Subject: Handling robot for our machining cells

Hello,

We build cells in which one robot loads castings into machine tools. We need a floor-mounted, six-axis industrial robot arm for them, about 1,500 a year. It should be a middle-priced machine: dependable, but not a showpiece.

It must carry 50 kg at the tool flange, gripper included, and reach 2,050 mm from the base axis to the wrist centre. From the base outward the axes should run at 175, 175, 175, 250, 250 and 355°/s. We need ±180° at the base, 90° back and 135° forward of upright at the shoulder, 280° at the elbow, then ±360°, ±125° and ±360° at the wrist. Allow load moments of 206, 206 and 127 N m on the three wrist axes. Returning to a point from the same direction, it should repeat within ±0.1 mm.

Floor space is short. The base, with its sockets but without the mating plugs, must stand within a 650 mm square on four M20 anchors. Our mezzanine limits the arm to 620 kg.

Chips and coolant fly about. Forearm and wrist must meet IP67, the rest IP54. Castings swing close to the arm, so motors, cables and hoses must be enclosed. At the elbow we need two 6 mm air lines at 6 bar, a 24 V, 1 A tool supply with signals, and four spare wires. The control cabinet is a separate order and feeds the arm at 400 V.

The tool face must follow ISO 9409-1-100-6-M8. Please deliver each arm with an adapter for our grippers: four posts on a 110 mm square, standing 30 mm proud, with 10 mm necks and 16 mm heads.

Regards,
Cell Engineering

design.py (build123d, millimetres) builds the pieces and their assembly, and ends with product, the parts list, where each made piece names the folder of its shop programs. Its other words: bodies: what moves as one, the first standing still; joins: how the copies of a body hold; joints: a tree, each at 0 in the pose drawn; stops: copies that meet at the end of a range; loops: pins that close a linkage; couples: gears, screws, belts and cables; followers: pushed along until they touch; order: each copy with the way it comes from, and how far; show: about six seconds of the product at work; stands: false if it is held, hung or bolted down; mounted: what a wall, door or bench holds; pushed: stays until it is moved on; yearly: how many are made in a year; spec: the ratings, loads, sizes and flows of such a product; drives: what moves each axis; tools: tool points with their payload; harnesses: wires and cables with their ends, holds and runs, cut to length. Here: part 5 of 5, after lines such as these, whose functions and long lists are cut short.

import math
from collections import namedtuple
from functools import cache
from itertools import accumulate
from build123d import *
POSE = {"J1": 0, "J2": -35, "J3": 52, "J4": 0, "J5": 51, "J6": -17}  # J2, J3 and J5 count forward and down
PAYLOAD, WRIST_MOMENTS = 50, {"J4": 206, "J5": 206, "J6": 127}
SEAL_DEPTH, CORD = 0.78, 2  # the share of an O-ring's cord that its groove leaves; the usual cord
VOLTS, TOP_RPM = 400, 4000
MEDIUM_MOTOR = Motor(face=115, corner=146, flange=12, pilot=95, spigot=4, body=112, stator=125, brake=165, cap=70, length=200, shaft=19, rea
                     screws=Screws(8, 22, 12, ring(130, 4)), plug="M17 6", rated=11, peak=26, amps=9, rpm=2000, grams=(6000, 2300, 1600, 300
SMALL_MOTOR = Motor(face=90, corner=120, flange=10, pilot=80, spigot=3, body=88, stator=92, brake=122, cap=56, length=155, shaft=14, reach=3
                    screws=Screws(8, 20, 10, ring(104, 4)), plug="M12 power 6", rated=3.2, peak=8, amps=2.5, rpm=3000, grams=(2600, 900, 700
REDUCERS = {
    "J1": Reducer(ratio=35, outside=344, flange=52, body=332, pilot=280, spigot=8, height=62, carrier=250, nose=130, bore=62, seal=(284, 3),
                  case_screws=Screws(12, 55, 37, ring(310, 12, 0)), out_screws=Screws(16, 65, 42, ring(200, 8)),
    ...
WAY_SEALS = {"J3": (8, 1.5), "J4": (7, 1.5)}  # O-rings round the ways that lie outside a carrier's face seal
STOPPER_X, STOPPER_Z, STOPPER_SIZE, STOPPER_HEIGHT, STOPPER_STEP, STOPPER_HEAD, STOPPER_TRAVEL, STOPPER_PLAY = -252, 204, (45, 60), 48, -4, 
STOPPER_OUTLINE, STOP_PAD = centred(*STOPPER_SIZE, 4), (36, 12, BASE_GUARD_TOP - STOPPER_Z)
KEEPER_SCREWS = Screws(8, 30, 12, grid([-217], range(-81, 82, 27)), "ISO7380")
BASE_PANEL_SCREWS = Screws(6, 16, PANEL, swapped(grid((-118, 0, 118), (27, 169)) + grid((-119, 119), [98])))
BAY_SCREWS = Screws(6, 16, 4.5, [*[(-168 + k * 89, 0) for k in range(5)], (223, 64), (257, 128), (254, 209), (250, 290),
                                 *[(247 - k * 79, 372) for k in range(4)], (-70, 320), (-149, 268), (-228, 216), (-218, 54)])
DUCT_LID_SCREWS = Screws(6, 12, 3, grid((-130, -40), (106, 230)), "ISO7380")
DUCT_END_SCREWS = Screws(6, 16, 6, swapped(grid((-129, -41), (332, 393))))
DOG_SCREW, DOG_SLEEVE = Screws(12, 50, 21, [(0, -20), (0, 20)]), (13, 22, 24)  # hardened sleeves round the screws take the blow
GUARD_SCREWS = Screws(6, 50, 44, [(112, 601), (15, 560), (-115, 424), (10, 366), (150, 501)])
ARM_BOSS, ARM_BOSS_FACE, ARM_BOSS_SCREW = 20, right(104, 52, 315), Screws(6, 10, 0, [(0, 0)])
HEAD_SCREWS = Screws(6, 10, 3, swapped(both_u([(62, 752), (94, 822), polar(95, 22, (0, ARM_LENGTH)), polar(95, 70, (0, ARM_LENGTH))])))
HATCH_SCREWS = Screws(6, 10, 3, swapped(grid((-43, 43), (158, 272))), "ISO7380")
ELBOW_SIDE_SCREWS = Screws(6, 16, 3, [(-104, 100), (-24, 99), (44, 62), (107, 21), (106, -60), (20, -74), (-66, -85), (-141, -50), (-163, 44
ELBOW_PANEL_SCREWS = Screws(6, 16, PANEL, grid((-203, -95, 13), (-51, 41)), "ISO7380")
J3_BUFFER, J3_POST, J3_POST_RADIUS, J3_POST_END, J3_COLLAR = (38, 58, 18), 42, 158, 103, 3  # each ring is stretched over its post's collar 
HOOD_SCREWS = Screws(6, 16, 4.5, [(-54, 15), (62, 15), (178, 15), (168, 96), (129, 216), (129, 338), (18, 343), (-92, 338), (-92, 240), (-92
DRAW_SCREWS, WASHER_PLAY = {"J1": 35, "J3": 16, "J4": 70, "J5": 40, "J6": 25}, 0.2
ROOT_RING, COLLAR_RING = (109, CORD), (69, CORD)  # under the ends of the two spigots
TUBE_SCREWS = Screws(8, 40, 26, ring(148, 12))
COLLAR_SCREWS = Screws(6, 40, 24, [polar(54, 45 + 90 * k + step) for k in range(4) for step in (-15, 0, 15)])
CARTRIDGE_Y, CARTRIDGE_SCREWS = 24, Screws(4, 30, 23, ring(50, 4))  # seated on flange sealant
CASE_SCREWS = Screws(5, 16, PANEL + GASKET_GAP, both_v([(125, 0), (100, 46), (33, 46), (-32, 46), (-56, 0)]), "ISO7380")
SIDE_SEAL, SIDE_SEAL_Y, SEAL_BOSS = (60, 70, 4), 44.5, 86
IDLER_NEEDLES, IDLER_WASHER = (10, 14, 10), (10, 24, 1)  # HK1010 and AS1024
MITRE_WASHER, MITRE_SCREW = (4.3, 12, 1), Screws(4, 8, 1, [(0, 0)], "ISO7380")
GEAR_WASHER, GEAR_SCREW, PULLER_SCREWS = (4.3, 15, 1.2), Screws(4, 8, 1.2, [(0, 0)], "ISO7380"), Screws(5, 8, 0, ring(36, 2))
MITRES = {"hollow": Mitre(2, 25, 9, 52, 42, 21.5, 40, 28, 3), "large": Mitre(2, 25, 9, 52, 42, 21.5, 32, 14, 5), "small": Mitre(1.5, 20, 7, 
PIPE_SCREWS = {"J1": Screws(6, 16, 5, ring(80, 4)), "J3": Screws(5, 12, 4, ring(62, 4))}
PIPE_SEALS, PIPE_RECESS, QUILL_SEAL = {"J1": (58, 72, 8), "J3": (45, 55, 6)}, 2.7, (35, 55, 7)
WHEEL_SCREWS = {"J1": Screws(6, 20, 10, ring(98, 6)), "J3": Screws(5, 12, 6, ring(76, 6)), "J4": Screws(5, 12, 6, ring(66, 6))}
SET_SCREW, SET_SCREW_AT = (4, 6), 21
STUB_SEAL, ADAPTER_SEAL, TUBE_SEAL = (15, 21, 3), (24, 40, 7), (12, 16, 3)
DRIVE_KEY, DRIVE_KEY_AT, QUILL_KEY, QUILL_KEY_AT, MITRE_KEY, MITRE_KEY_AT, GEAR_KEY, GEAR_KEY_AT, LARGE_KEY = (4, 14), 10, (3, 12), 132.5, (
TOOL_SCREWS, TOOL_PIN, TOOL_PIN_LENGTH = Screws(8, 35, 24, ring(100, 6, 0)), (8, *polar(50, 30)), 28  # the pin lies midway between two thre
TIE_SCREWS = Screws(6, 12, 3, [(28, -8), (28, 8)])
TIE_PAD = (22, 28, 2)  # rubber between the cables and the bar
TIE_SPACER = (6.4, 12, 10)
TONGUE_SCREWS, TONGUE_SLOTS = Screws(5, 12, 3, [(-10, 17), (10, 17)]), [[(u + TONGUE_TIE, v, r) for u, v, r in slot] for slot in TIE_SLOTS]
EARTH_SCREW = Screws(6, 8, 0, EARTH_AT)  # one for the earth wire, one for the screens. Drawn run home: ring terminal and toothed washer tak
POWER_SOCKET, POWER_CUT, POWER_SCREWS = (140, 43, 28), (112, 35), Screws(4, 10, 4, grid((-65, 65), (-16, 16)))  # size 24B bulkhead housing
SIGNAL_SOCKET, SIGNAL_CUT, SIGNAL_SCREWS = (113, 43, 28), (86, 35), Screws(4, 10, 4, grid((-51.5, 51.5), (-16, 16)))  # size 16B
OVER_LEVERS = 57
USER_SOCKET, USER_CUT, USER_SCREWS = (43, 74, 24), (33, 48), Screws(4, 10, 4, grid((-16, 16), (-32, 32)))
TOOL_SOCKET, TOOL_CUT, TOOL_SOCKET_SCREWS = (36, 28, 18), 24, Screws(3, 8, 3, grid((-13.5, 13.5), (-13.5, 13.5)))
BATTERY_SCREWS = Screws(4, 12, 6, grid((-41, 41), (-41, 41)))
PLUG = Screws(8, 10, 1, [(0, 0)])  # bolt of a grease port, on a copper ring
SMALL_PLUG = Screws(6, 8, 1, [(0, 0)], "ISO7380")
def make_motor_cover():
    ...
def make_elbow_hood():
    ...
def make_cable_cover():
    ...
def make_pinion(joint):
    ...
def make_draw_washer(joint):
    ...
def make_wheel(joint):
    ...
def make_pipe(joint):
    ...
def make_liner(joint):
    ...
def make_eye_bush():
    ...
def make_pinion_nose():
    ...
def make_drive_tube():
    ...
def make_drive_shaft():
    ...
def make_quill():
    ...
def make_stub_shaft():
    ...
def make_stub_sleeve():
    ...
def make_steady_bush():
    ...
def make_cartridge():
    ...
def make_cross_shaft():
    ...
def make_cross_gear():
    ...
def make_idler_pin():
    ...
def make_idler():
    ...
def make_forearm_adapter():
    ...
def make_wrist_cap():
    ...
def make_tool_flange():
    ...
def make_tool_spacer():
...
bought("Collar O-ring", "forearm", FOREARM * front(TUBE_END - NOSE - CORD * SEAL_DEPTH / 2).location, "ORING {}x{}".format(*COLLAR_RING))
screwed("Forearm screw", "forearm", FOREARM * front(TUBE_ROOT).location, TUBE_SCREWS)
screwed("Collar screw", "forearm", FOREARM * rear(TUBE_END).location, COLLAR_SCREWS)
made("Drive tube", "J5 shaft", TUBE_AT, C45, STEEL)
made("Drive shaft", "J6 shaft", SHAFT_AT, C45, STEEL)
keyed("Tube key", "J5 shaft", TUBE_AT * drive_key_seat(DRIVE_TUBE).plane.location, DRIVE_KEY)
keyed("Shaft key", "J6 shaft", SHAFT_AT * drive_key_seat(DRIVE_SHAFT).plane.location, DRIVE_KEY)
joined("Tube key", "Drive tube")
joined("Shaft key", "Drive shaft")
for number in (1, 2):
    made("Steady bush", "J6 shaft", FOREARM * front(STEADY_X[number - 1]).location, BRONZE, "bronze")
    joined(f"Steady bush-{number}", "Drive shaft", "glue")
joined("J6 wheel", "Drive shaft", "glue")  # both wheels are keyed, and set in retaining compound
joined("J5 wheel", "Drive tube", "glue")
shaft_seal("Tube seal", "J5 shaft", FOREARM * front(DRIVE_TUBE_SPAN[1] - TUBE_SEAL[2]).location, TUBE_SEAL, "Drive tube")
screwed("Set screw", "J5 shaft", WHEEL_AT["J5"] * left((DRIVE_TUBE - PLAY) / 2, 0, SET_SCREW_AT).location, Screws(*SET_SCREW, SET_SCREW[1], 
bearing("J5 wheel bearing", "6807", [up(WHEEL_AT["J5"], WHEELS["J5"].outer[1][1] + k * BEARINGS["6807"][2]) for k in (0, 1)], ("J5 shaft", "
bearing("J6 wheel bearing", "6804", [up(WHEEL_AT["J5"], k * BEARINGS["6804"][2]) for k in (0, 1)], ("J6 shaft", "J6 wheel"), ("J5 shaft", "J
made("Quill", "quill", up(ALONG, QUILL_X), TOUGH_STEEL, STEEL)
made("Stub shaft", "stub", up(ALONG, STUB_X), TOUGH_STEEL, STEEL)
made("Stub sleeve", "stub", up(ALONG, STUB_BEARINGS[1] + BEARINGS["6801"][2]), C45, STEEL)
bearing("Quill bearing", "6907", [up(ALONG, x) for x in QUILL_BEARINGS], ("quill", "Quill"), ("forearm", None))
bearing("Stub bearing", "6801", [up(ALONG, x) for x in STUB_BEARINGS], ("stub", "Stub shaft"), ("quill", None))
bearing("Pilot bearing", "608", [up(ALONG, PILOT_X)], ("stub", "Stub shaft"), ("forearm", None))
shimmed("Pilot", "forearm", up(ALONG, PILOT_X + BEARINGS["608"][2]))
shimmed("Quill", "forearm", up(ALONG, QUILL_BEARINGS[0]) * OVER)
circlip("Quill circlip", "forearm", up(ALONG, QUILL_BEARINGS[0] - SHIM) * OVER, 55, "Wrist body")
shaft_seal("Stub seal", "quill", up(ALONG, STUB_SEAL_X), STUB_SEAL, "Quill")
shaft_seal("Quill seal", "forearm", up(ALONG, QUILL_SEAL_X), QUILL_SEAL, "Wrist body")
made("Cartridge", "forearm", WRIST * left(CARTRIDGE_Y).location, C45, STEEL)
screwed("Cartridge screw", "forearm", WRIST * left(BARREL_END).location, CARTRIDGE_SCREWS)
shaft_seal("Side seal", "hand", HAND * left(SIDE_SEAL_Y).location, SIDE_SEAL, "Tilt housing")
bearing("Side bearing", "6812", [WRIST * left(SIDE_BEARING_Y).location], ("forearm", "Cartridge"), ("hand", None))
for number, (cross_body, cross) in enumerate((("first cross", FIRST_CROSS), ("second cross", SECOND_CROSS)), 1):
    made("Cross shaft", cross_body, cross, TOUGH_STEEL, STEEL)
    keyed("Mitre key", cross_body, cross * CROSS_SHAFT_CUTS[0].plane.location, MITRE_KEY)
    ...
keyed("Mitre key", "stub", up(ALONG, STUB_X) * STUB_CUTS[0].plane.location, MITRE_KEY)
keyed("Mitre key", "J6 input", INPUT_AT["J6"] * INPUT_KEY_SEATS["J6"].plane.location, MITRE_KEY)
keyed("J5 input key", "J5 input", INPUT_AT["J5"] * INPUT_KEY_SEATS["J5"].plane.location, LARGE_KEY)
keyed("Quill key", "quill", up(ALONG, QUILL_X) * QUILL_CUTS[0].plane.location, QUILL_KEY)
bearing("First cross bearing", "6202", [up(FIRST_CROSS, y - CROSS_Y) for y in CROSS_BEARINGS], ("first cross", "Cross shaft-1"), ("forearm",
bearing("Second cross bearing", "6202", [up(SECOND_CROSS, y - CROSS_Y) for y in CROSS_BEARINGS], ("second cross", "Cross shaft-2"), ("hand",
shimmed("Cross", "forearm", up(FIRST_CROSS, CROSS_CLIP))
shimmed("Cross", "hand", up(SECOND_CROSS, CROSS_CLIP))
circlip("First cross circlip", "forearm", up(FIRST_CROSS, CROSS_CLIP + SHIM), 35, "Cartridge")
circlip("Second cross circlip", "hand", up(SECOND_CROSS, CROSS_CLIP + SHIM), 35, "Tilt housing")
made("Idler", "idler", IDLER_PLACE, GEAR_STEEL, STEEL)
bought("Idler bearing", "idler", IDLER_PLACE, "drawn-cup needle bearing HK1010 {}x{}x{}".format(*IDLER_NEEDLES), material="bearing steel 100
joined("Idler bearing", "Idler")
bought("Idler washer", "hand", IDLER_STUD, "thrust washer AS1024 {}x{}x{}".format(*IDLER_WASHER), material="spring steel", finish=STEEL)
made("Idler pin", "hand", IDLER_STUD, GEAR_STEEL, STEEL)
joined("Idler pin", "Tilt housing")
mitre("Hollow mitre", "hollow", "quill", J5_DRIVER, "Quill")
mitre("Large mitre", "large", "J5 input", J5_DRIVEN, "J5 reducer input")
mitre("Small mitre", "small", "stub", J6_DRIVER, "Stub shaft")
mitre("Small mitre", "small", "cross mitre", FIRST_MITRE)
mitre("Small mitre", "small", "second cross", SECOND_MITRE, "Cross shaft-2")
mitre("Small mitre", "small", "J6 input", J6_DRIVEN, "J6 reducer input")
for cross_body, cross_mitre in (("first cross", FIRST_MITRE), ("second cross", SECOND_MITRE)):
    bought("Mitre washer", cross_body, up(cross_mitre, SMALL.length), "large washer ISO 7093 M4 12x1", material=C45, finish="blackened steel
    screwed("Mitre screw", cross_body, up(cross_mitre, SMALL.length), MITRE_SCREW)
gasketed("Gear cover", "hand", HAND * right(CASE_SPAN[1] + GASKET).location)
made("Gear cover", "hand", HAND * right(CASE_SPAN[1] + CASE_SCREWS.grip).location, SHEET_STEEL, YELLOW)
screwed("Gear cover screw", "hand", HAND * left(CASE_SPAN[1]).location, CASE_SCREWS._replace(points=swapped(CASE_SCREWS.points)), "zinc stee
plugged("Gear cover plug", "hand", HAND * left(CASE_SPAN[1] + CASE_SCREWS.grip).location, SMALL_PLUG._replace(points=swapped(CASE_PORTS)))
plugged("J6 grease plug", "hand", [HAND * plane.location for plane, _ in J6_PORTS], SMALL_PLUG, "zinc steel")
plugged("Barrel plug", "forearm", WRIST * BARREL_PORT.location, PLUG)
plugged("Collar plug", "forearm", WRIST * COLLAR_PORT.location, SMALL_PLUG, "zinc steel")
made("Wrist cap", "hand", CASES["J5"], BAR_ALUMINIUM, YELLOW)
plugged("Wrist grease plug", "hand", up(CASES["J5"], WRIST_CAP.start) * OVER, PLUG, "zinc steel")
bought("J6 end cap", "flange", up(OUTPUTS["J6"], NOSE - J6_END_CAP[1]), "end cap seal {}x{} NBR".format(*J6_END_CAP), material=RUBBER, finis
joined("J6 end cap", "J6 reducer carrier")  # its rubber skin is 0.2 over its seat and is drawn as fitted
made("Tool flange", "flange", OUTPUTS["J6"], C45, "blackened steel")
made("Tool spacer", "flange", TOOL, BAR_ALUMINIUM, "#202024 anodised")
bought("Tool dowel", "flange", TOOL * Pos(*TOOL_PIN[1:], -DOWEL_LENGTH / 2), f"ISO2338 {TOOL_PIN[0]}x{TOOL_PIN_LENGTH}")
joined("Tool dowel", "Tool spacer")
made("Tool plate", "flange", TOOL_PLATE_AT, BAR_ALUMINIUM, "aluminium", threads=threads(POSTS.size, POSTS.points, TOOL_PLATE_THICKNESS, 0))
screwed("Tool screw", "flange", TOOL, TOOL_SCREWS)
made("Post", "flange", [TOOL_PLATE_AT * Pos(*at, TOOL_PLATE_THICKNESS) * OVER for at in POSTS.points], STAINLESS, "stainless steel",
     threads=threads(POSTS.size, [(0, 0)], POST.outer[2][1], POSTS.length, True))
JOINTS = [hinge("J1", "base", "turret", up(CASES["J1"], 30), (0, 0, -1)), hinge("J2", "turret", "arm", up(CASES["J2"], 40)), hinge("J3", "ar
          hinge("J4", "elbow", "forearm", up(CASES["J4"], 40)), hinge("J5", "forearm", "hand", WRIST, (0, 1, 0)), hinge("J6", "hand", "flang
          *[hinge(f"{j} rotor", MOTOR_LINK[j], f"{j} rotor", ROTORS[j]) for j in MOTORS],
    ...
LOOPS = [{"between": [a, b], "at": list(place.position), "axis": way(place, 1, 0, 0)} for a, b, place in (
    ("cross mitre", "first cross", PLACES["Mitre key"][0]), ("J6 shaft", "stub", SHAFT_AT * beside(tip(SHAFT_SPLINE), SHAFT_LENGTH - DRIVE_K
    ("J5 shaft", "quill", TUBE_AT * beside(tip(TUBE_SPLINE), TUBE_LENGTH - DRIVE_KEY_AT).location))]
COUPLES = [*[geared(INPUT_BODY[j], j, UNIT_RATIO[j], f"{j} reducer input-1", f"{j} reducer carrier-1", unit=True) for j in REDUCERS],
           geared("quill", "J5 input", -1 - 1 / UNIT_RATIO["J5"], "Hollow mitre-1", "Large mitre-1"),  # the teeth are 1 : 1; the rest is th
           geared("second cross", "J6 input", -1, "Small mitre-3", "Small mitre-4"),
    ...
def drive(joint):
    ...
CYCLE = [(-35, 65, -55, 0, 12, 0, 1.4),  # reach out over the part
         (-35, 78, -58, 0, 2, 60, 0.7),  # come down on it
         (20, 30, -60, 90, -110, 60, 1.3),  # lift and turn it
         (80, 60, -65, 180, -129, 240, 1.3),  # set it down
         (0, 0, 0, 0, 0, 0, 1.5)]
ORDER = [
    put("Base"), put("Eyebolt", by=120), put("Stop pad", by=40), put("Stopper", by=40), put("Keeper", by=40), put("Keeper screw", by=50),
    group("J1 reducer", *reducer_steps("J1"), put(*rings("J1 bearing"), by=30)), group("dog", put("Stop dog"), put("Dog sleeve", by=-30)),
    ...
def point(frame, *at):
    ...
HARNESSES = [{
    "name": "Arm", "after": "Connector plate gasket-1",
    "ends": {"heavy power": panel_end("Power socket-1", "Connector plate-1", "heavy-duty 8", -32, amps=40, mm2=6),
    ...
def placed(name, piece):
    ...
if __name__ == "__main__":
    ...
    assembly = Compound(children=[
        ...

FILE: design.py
        *placed("J3 draw screw", make_screw(MEDIUM_MOTOR.draw, DRAW_SCREWS["J3"])),  # J3 draw screw
        *placed("J3 wheel", make_wheel("J3")),  # J3 wheel
        *placed("J3 reducer case", make_reducer_case("J3")),  # J3 reducer case
        *placed("J3 reducer carrier", make_reducer_carrier("J3")),  # J3 reducer carrier
        *placed("J3 reducer input", make_reducer_input("J3")),  # J3 reducer input
        *placed("J3 case O-ring", make_o_ring(*REDUCERS["J3"].seal)),  # J3 case O-ring
        *placed("J3 carrier O-ring", make_o_ring(*REDUCERS["J3"].face_seal)),  # J3 carrier O-ring
        *placed("J3 dowel", make_dowel(REDUCERS["J3"].dowel[0])),  # J3 dowel
        *placed("J3 case screw", screw_of(REDUCERS["J3"].case_screws)),  # J3 case screw
        *placed("J3 carrier screw", screw_of(REDUCERS["J3"].out_screws)),  # J3 carrier screw
        *placed("J3 wheel screw", screw_of(WHEEL_SCREWS["J3"])),  # J3 wheel screw
        *placed("J4 stator", make_stator(SMALL_MOTOR)),  # J4 stator
        *placed("J4 rotor", make_rotor(SMALL_MOTOR)),  # J4 rotor
        *placed("J4 brake", make_brake(SMALL_MOTOR)),  # J4 brake
        *placed("J4 encoder", make_encoder(SMALL_MOTOR)),  # J4 encoder
        *placed("J4 motor O-ring", make_o_ring(*SMALL_MOTOR.seal)),  # J4 motor O-ring
        *placed("J4 motor screw", screw_of(SMALL_MOTOR.screws)),  # J4 motor screw
        *placed("J4 pinion", make_pinion("J4")),  # J4 pinion
        *placed("Pinion nose", make_pinion_nose()),  # Pinion nose
        *placed("Nose bearing inner", make_bearing("6901", False)),  # Nose bearing inner
        *placed("Nose bearing outer", make_bearing("6901", True)),  # Nose bearing outer
        *placed("J4 draw screw", make_screw(SMALL_MOTOR.draw, DRAW_SCREWS["J4"])),  # J4 draw screw
        *placed("J4 wheel", make_wheel("J4")),  # J4 wheel
        *placed("J4 reducer case", make_reducer_case("J4")),  # J4 reducer case
        *placed("J4 reducer carrier", make_reducer_carrier("J4")),  # J4 reducer carrier
        *placed("J4 reducer input", make_reducer_input("J4")),  # J4 reducer input
        *placed("J4 reducer cone", make_taper_bearing(False)),  # J4 reducer cone
        *placed("J4 reducer cup", make_taper_bearing(True)),  # J4 reducer cup
        *placed("J3 way O-ring", make_o_ring(*WAY_SEALS["J3"])),  # J3 way O-ring
        *placed("J4 way O-ring", make_o_ring(*WAY_SEALS["J4"])),  # J4 way O-ring
        *placed("J4 outlet plug", screw_of(PLUG)),  # J4 outlet plug
        *placed("J4 outlet plug ring", make_plug_ring(PLUG)),  # J4 outlet plug ring
        *placed("J4 case O-ring", make_o_ring(*REDUCERS["J4"].seal)),  # J4 case O-ring
        *placed("J4 carrier O-ring", make_o_ring(*REDUCERS["J4"].face_seal)),  # J4 carrier O-ring
        *placed("J4 dowel", make_dowel(REDUCERS["J4"].dowel[0])),  # J4 dowel
        *placed("J4 case screw", screw_of(REDUCERS["J4"].case_screws)),  # J4 case screw
        *placed("J4 carrier screw", screw_of(REDUCERS["J4"].out_screws)),  # J4 carrier screw
        *placed("J4 wheel screw", screw_of(WHEEL_SCREWS["J4"])),  # J4 wheel screw
        *placed("J5 stator", make_stator(SMALL_MOTOR)),  # J5 stator
        *placed("J5 rotor", make_rotor(SMALL_MOTOR)),  # J5 rotor
        *placed("J5 brake", make_brake(SMALL_MOTOR)),  # J5 brake
        *placed("J5 encoder", make_encoder(SMALL_MOTOR)),  # J5 encoder
        *placed("J5 motor O-ring", make_o_ring(*SMALL_MOTOR.seal)),  # J5 motor O-ring
        *placed("J5 motor screw", screw_of(SMALL_MOTOR.screws)),  # J5 motor screw
        *placed("J5 pinion", make_pinion("J5")),  # J5 pinion
        *placed("J5 draw washer", make_draw_washer("J5")),  # J5 draw washer
        *placed("J5 draw screw", make_screw(SMALL_MOTOR.draw, DRAW_SCREWS["J5"])),  # J5 draw screw
        *placed("J5 wheel", make_wheel("J5")),  # J5 wheel
        *placed("J5 reducer case", make_reducer_case("J5")),  # J5 reducer case
        *placed("J5 reducer carrier", make_reducer_carrier("J5")),  # J5 reducer carrier
        *placed("J5 reducer input", make_reducer_input("J5")),  # J5 reducer input
        *placed("J5 case O-ring", make_o_ring(*REDUCERS["J5"].seal)),  # J5 case O-ring
        *placed("J5 carrier O-ring", make_o_ring(*REDUCERS["J5"].face_seal)),  # J5 carrier O-ring
        *placed("J5 dowel", make_dowel(REDUCERS["J5"].dowel[0])),  # J5 dowel
        *placed("J5 case screw", screw_of(REDUCERS["J5"].case_screws)),  # J5 case screw
        *placed("J5 carrier screw", screw_of(REDUCERS["J5"].out_screws)),  # J5 carrier screw
        *placed("J6 stator", make_stator(SMALL_MOTOR)),  # J6 stator
        *placed("J6 rotor", make_rotor(SMALL_MOTOR)),  # J6 rotor
        *placed("J6 brake", make_brake(SMALL_MOTOR)),  # J6 brake
        *placed("J6 encoder", make_encoder(SMALL_MOTOR)),  # J6 encoder
        *placed("J6 motor O-ring", make_o_ring(*SMALL_MOTOR.seal)),  # J6 motor O-ring
        *placed("J6 motor screw", screw_of(SMALL_MOTOR.screws)),  # J6 motor screw
        *placed("J6 pinion", make_pinion("J6")),  # J6 pinion
        *placed("J6 draw washer", make_draw_washer("J6")),  # J6 draw washer
        *placed("J6 draw screw", make_screw(SMALL_MOTOR.draw, DRAW_SCREWS["J6"])),  # J6 draw screw
        *placed("J6 wheel", make_wheel("J6")),  # J6 wheel
        *placed("J6 reducer case", make_reducer_case("J6")),  # J6 reducer case
        *placed("J6 reducer carrier", make_reducer_carrier("J6")),  # J6 reducer carrier
        *placed("J6 reducer input", make_reducer_input("J6")),  # J6 reducer input
        *placed("J6 case O-ring", make_o_ring(*REDUCERS["J6"].seal)),  # J6 case O-ring
        *placed("J6 carrier O-ring", make_o_ring(*REDUCERS["J6"].face_seal)),  # J6 carrier O-ring
        *placed("J6 dowel", make_dowel(REDUCERS["J6"].dowel[0])),  # J6 dowel
        *placed("J6 case screw", screw_of(REDUCERS["J6"].case_screws)),  # J6 case screw
        *placed("J6 carrier screw", screw_of(REDUCERS["J6"].out_screws)),  # J6 carrier screw
        *placed("Eyebolt", make_eyebolt()),  # Eyebolt
        *placed("Stopper", make_stopper()),  # Stopper
        *placed("Stop pad", make_pad(*STOP_PAD)),  # Stop pad
        *placed("Keeper", make_plate("keeper")),  # Keeper
        *placed("Keeper screw", screw_of(KEEPER_SCREWS)),  # Keeper screw
        *placed("Connector plate", make_plate("connector plate")),  # Connector plate
        *placed("Connector plate gasket", make_plate("connector plate gasket")),  # Connector plate gasket
        *placed("Connector plate screw", screw_of(BASE_PANEL_SCREWS)),  # Connector plate screw
        *placed("Power socket", make_heavy_socket(POWER_SOCKET, POWER_CUT, POWER_SCREWS, OVER_LEVERS)),  # Power socket
        *placed("Power socket screw", screw_of(POWER_SCREWS)),  # Power socket screw
        *placed("Signal socket", make_heavy_socket(SIGNAL_SOCKET, SIGNAL_CUT, SIGNAL_SCREWS, OVER_LEVERS)),  # Signal socket
        *placed("Signal socket screw", screw_of(SIGNAL_SCREWS)),  # Signal socket screw
        *placed("Battery case", make_battery_case()),  # Battery case
        *placed("Cell", make_cell()),  # Cell
        *placed("Battery lid", make_battery_lid()),  # Battery lid
        *placed("Battery screw", screw_of(BATTERY_SCREWS)),  # Battery screw
        *placed("Base air union", make_air_union()),  # Base air union
        *placed("Tie tongue", make_tie_tongue()),  # Tie tongue
        *placed("Tongue screw", screw_of(TONGUE_SCREWS)),  # Tongue screw
        *placed("Drain union", make_drain_union(False)),  # Drain union
        *placed("Drain outlet", make_drain_union(True)),  # Drain outlet
        *placed("Drain plug", screw_of(PLUG)),  # Drain plug
        *placed("Drain plug ring", make_plug_ring(PLUG)),  # Drain plug ring
        *placed("Earth screw", screw_of(EARTH_SCREW)),  # Earth screw
        *placed("J1 pipe O-ring", make_o_ring(PIPE_SEALS["J1"][0], CORD)),  # J1 pipe O-ring
        *placed("J1 pipe", make_pipe("J1")),  # J1 pipe
        *placed("J1 liner", make_liner("J1")),  # J1 liner
        *placed("J1 pipe screw", screw_of(PIPE_SCREWS["J1"])),  # J1 pipe screw
        *placed("J1 bearing inner", make_bearing("6814", False)),  # J1 bearing inner
        *placed("J1 bearing outer", make_bearing("6814", True)),  # J1 bearing outer
        *placed("J1 pipe seal", make_ring(*PIPE_SEALS["J1"])),  # J1 pipe seal
        *placed("Buffer", make_buffer()),  # Buffer
        *placed("Stop dog", make_stop_dog()),  # Stop dog
        *placed("Dog sleeve", make_dog_sleeve()),  # Dog sleeve
        *placed("Dog screw", screw_of(DOG_SCREW)),  # Dog screw
        *placed("J1 grease plug", screw_of(PLUG)),  # J1 grease plug
        *placed("J1 grease plug ring", make_plug_ring(PLUG)),  # J1 grease plug ring
        *placed("J2 grease nipple", make_nipple()),  # J2 grease nipple
        *placed("Motor cover", make_motor_cover()),  # Motor cover
        *placed("Motor cover gasket", make_plate("motor cover gasket")),  # Motor cover gasket
        *placed("Motor cover screw", screw_of(BAY_SCREWS)),  # Motor cover screw
        *placed("Duct lid", make_plate("duct lid")),  # Duct lid
        *placed("Duct lid gasket", make_plate("duct lid gasket")),  # Duct lid gasket
        *placed("Duct lid screw", screw_of(DUCT_LID_SCREWS)),  # Duct lid screw
        *placed("Guard plate", make_plate("guard plate")),  # Guard plate
        *placed("Guard plate screw", screw_of(DUCT_END_SCREWS)),  # Guard plate screw
        *placed("Eye bush", make_eye_bush()),  # Eye bush
        *placed("V-ring", make_v_ring()),  # V-ring
        *placed("Grommet", make_grommet()),  # Grommet
        *placed("Cable cover", make_cable_cover()),  # Cable cover
        *placed("Cable cover gasket", make_plate("cable cover gasket")),  # Cable cover gasket
        *placed("Cable cover screw", screw_of(GUARD_SCREWS)),  # Cable cover screw
        *placed("Tie bar", make_plate("tie bar")),  # Tie bar
        *placed("Tie pad", make_pad(*TIE_PAD)),  # Tie pad
        *placed("Tie bar screw", screw_of(TIE_SCREWS)),  # Tie bar screw
        *placed("Tie spacer", make_ring(*TIE_SPACER)),  # Tie spacer
        *placed("Tie spacer screw", screw_of(RAISED_TIE_SCREWS)),  # Tie spacer screw
        *placed("J3 pipe O-ring", make_o_ring(PIPE_SEALS["J3"][0], CORD)),  # J3 pipe O-ring
        *placed("J3 pipe", make_pipe("J3")),  # J3 pipe
        *placed("J3 liner", make_liner("J3")),  # J3 liner
        *placed("J3 pipe screw", screw_of(PIPE_SCREWS["J3"])),  # J3 pipe screw
        *placed("Head cover", make_plate("head cover")),  # Head cover
        *placed("Head cover gasket", make_plate("head cover gasket")),  # Head cover gasket
        *placed("Head cover screw", screw_of(HEAD_SCREWS)),  # Head cover screw
        *placed("Arm hatch", make_plate("arm hatch")),  # Arm hatch
        *placed("Arm hatch gasket", make_plate("arm hatch gasket")),  # Arm hatch gasket
        *placed("Arm hatch screw", screw_of(HATCH_SCREWS)),  # Arm hatch screw
        *placed("Head plug", screw_of(PLUG)),  # Head plug
        *placed("Head plug ring", make_plug_ring(PLUG)),  # Head plug ring
        *placed("Boss screw", screw_of(ARM_BOSS_SCREW)),  # Boss screw
        *placed("J3 buffer", make_ring(*J3_BUFFER)),  # J3 buffer
        *placed("J2 grease plug", screw_of(PLUG)),  # J2 grease plug
        *placed("J2 grease plug ring", make_plug_ring(PLUG)),  # J2 grease plug ring
        *placed("J3 bearing inner", make_bearing("6811", False)),  # J3 bearing inner
        *placed("J3 bearing outer", make_bearing("6811", True)),  # J3 bearing outer
        *placed("J3 pipe seal", make_ring(*PIPE_SEALS["J3"])),  # J3 pipe seal
        *placed("Elbow cover", make_plate("elbow cover")),  # Elbow cover
        *placed("Elbow cover gasket", make_plate("elbow cover gasket")),  # Elbow cover gasket
        *placed("Elbow cover screw", screw_of(ELBOW_SIDE_SCREWS)),  # Elbow cover screw
        *placed("Elbow hood", make_elbow_hood()),  # Elbow hood
        *placed("Elbow hood gasket", make_plate("elbow hood gasket")),  # Elbow hood gasket
        *placed("Elbow hood screw", screw_of(HOOD_SCREWS)),  # Elbow hood screw
        *placed("Elbow panel", make_plate("elbow panel")),  # Elbow panel
        *placed("Elbow panel gasket", make_plate("elbow panel gasket")),  # Elbow panel gasket
        *placed("Elbow panel screw", screw_of(ELBOW_PANEL_SCREWS)),  # Elbow panel screw
        *placed("User socket", make_heavy_socket(USER_SOCKET, USER_CUT, USER_SCREWS)),  # User socket
        *placed("User socket screw", screw_of(USER_SCREWS)),  # User socket screw
        *placed("Tool socket", make_tool_socket()),  # Tool socket

        *placed("Tool socket screw", screw_of(TOOL_SOCKET_SCREWS)),  # Tool socket screw
        *placed("Elbow air union", make_air_union()),  # Elbow air union
        *placed("Air elbow", make_air_elbow()),  # Air elbow
        *placed("Elbow grease plug", screw_of(PLUG)),  # Elbow grease plug
        *placed("Elbow grease plug ring", make_plug_ring(PLUG)),  # Elbow grease plug ring
        *placed("Forearm adapter", make_forearm_adapter()),  # Forearm adapter
        *placed("Adapter seal", make_ring(*ADAPTER_SEAL)),  # Adapter seal
        *placed("Root O-ring", make_o_ring(*ROOT_RING)),  # Root O-ring
        *placed("Collar O-ring", make_o_ring(*COLLAR_RING)),  # Collar O-ring
        *placed("Forearm screw", screw_of(TUBE_SCREWS)),  # Forearm screw
        *placed("Collar screw", screw_of(COLLAR_SCREWS)),  # Collar screw
        *placed("Drive tube", make_drive_tube()),  # Drive tube
        *placed("Drive shaft", make_drive_shaft()),  # Drive shaft
        *placed("Tube key", make_key(*DRIVE_KEY)),  # Tube key
        *placed("Shaft key", make_key(*DRIVE_KEY)),  # Shaft key
        *placed("Steady bush", make_steady_bush()),  # Steady bush
        *placed("Tube seal", make_ring(*TUBE_SEAL)),  # Tube seal
        *placed("Set screw", make_screw(*SET_SCREW, "ISO4026")),  # Set screw
        *placed("J5 wheel bearing inner", make_bearing("6807", False)),  # J5 wheel bearing inner
        *placed("J5 wheel bearing outer", make_bearing("6807", True)),  # J5 wheel bearing outer
        *placed("J6 wheel bearing inner", make_bearing("6804", False)),  # J6 wheel bearing inner
        *placed("J6 wheel bearing outer", make_bearing("6804", True)),  # J6 wheel bearing outer
        *placed("Tail bearing inner", make_bearing("6804", False)),  # Tail bearing inner
        *placed("Tail bearing outer", make_bearing("6804", True)),  # Tail bearing outer
        *placed("Tail shim", make_shim("Tail")),  # Tail shim
        *placed("Quill", make_quill()),  # Quill
        *placed("Stub shaft", make_stub_shaft()),  # Stub shaft
        *placed("Stub sleeve", make_stub_sleeve()),  # Stub sleeve
        *placed("Quill bearing inner", make_bearing("6907", False)),  # Quill bearing inner
        *placed("Quill bearing outer", make_bearing("6907", True)),  # Quill bearing outer
        *placed("Stub bearing inner", make_bearing("6801", False)),  # Stub bearing inner
        *placed("Stub bearing outer", make_bearing("6801", True)),  # Stub bearing outer
        *placed("Stub seal", make_ring(*STUB_SEAL)),  # Stub seal
        *placed("Pilot bearing inner", make_bearing("608", False)),  # Pilot bearing inner
        *placed("Pilot bearing outer", make_bearing("608", True)),  # Pilot bearing outer
        *placed("Pilot shim", make_shim("Pilot")),  # Pilot shim
        *placed("Quill shim", make_shim("Quill")),  # Quill shim
        *placed("Quill circlip", make_circlip(55)),  # Quill circlip
        *placed("Quill seal", make_ring(*QUILL_SEAL)),  # Quill seal
        *placed("Cartridge", make_cartridge()),  # Cartridge
        *placed("Cartridge screw", screw_of(CARTRIDGE_SCREWS)),  # Cartridge screw
        *placed("Side seal", make_ring(*SIDE_SEAL)),  # Side seal
        *placed("Side bearing inner", make_bearing("6812", False)),  # Side bearing inner
        *placed("Side bearing outer", make_bearing("6812", True)),  # Side bearing outer
        *placed("Cross shaft", make_cross_shaft()),  # Cross shaft
        *placed("Cross gear", make_cross_gear()),  # Cross gear
        *placed("Gear key", make_key(*GEAR_KEY)),  # Gear key
        *placed("Gear washer", make_ring(*GEAR_WASHER)),  # Gear washer
        *placed("Gear screw", screw_of(GEAR_SCREW)),  # Gear screw
        *placed("Cross shim", make_shim("Cross")),  # Cross shim
        *placed("Mitre key", make_key(*MITRE_KEY)),  # Mitre key
        *placed("Quill key", make_key(*QUILL_KEY)),  # Quill key
        *placed("J5 input key", make_key(*LARGE_KEY)),  # J5 input key
        *placed("First cross bearing inner", make_bearing("6202", False)),  # First cross bearing inner
        *placed("First cross bearing outer", make_bearing("6202", True)),  # First cross bearing outer
        *placed("Second cross bearing inner", make_bearing("6202", False)),  # Second cross bearing inner
        *placed("Second cross bearing outer", make_bearing("6202", True)),  # Second cross bearing outer
        *placed("First cross circlip", make_circlip(35)),  # First cross circlip
        *placed("Second cross circlip", make_circlip(35)),  # Second cross circlip
        *placed("Idler", make_idler()),  # Idler
        *placed("Idler bearing", make_loose_ring(*IDLER_NEEDLES)),  # Idler bearing
        *placed("Idler pin", make_idler_pin()),  # Idler pin
        *placed("Idler washer", make_loose_ring(*IDLER_WASHER)),  # Idler washer
        *placed("Hollow mitre", make_mitre(MITRES["hollow"])),  # Hollow mitre
        *placed("Large mitre", make_mitre(LARGE)),  # Large mitre
        *placed("Small mitre", make_mitre(SMALL)),  # Small mitre
        *placed("Hollow mitre shim", make_shim("Hollow mitre")),  # Hollow mitre shim
        *placed("Large mitre shim", make_shim("Large mitre")),  # Large mitre shim
        *placed("Small mitre shim", make_shim("Small mitre")),  # Small mitre shim
        *placed("Mitre washer", make_ring(*MITRE_WASHER)),  # Mitre washer
        *placed("Mitre screw", screw_of(MITRE_SCREW)),  # Mitre screw
        *placed("Gear cover gasket", make_plate("gear cover gasket")),  # Gear cover gasket
        *placed("Gear cover", make_plate("gear cover")),  # Gear cover
        *placed("Gear cover screw", screw_of(CASE_SCREWS)),  # Gear cover screw
        *placed("Gear cover plug", screw_of(SMALL_PLUG)),  # Gear cover plug
        *placed("Gear cover plug ring", make_plug_ring(SMALL_PLUG)),  # Gear cover plug ring
        *placed("J6 grease plug", screw_of(SMALL_PLUG)),  # J6 grease plug
        *placed("J6 grease plug ring", make_plug_ring(SMALL_PLUG)),  # J6 grease plug ring
        *placed("Barrel plug", screw_of(PLUG)),  # Barrel plug
        *placed("Barrel plug ring", make_plug_ring(PLUG)),  # Barrel plug ring
        *placed("Collar plug", screw_of(SMALL_PLUG)),  # Collar plug
        *placed("Collar plug ring", make_plug_ring(SMALL_PLUG)),  # Collar plug ring
        *placed("Wrist cap", make_wrist_cap()),  # Wrist cap
        *placed("Wrist grease plug", screw_of(PLUG)),  # Wrist grease plug
        *placed("Wrist grease plug ring", make_plug_ring(PLUG)),  # Wrist grease plug ring
        *placed("J6 end cap", make_end_cap()),  # J6 end cap
        *placed("Tool flange", make_tool_flange()),  # Tool flange
        *placed("Tool spacer", make_tool_spacer()),  # Tool spacer
        *placed("Tool dowel", make_dowel(TOOL_PIN[0], TOOL_PIN_LENGTH)),  # Tool dowel
        *placed("Tool plate", make_tool_plate()),  # Tool plate
        *placed("Tool screw", screw_of(TOOL_SCREWS)),  # Tool screw
        *placed("Post", make_post()),  # Post
    ])

product = {
    "name": "Six-axis industrial robot arm, 50 kg",
    "yearly": 1500,
    "pieces": PIECES, "bodies": BODIES, "joins": JOINS, "joints": JOINTS, "couples": COUPLES, "loops": LOOPS, "order": ORDER, "harnesses": HARNESSES,
    "stops": [{"joint": "stopper", "at": side * STOPPER_TRAVEL, "between": ["Stopper-1", f"Stop pad-{number}"]} for number, side in enumerate((-1, 1), 1)],
    "followers": [{"joint": "stopper", "between": ["Stopper-1", "Stop dog-1"], "pushed": True}],
    "drives": [drive(joint) for joint in POSE],
    "tools": [{"on": "Tool flange-1", "at": list(TOOL.position), "payload_kg": PAYLOAD}],
    "stands": False, "mounted": ["Base-1"],  # on four M20 anchors, which belong to the floor
    "show": [{"move": dict(zip(POSE, angles)), "seconds": seconds} for *angles, seconds in CYCLE],
    "spec": {"grams": 562000,
             "mates": [["Tool flange-1", "PCD 100"]], "volts": VOLTS, "watts": 2500,
             "flows": [{"of": "air", "bar": 6, "in": point(inlet, 0, 0, 4), "out": point(outlet, 0, 0, 4), "bore": 4}
                       for inlet, outlet in zip(PLACES["Base air union"], PLACES["Elbow air union"])],
             "loads": [{"on": "Tool flange-1", "newtons": round(9.81 * PAYLOAD)}, *[{"joint": joint, "newton_metres": moment} for joint, moment in WRIST_MOMENTS.items()]]},
}
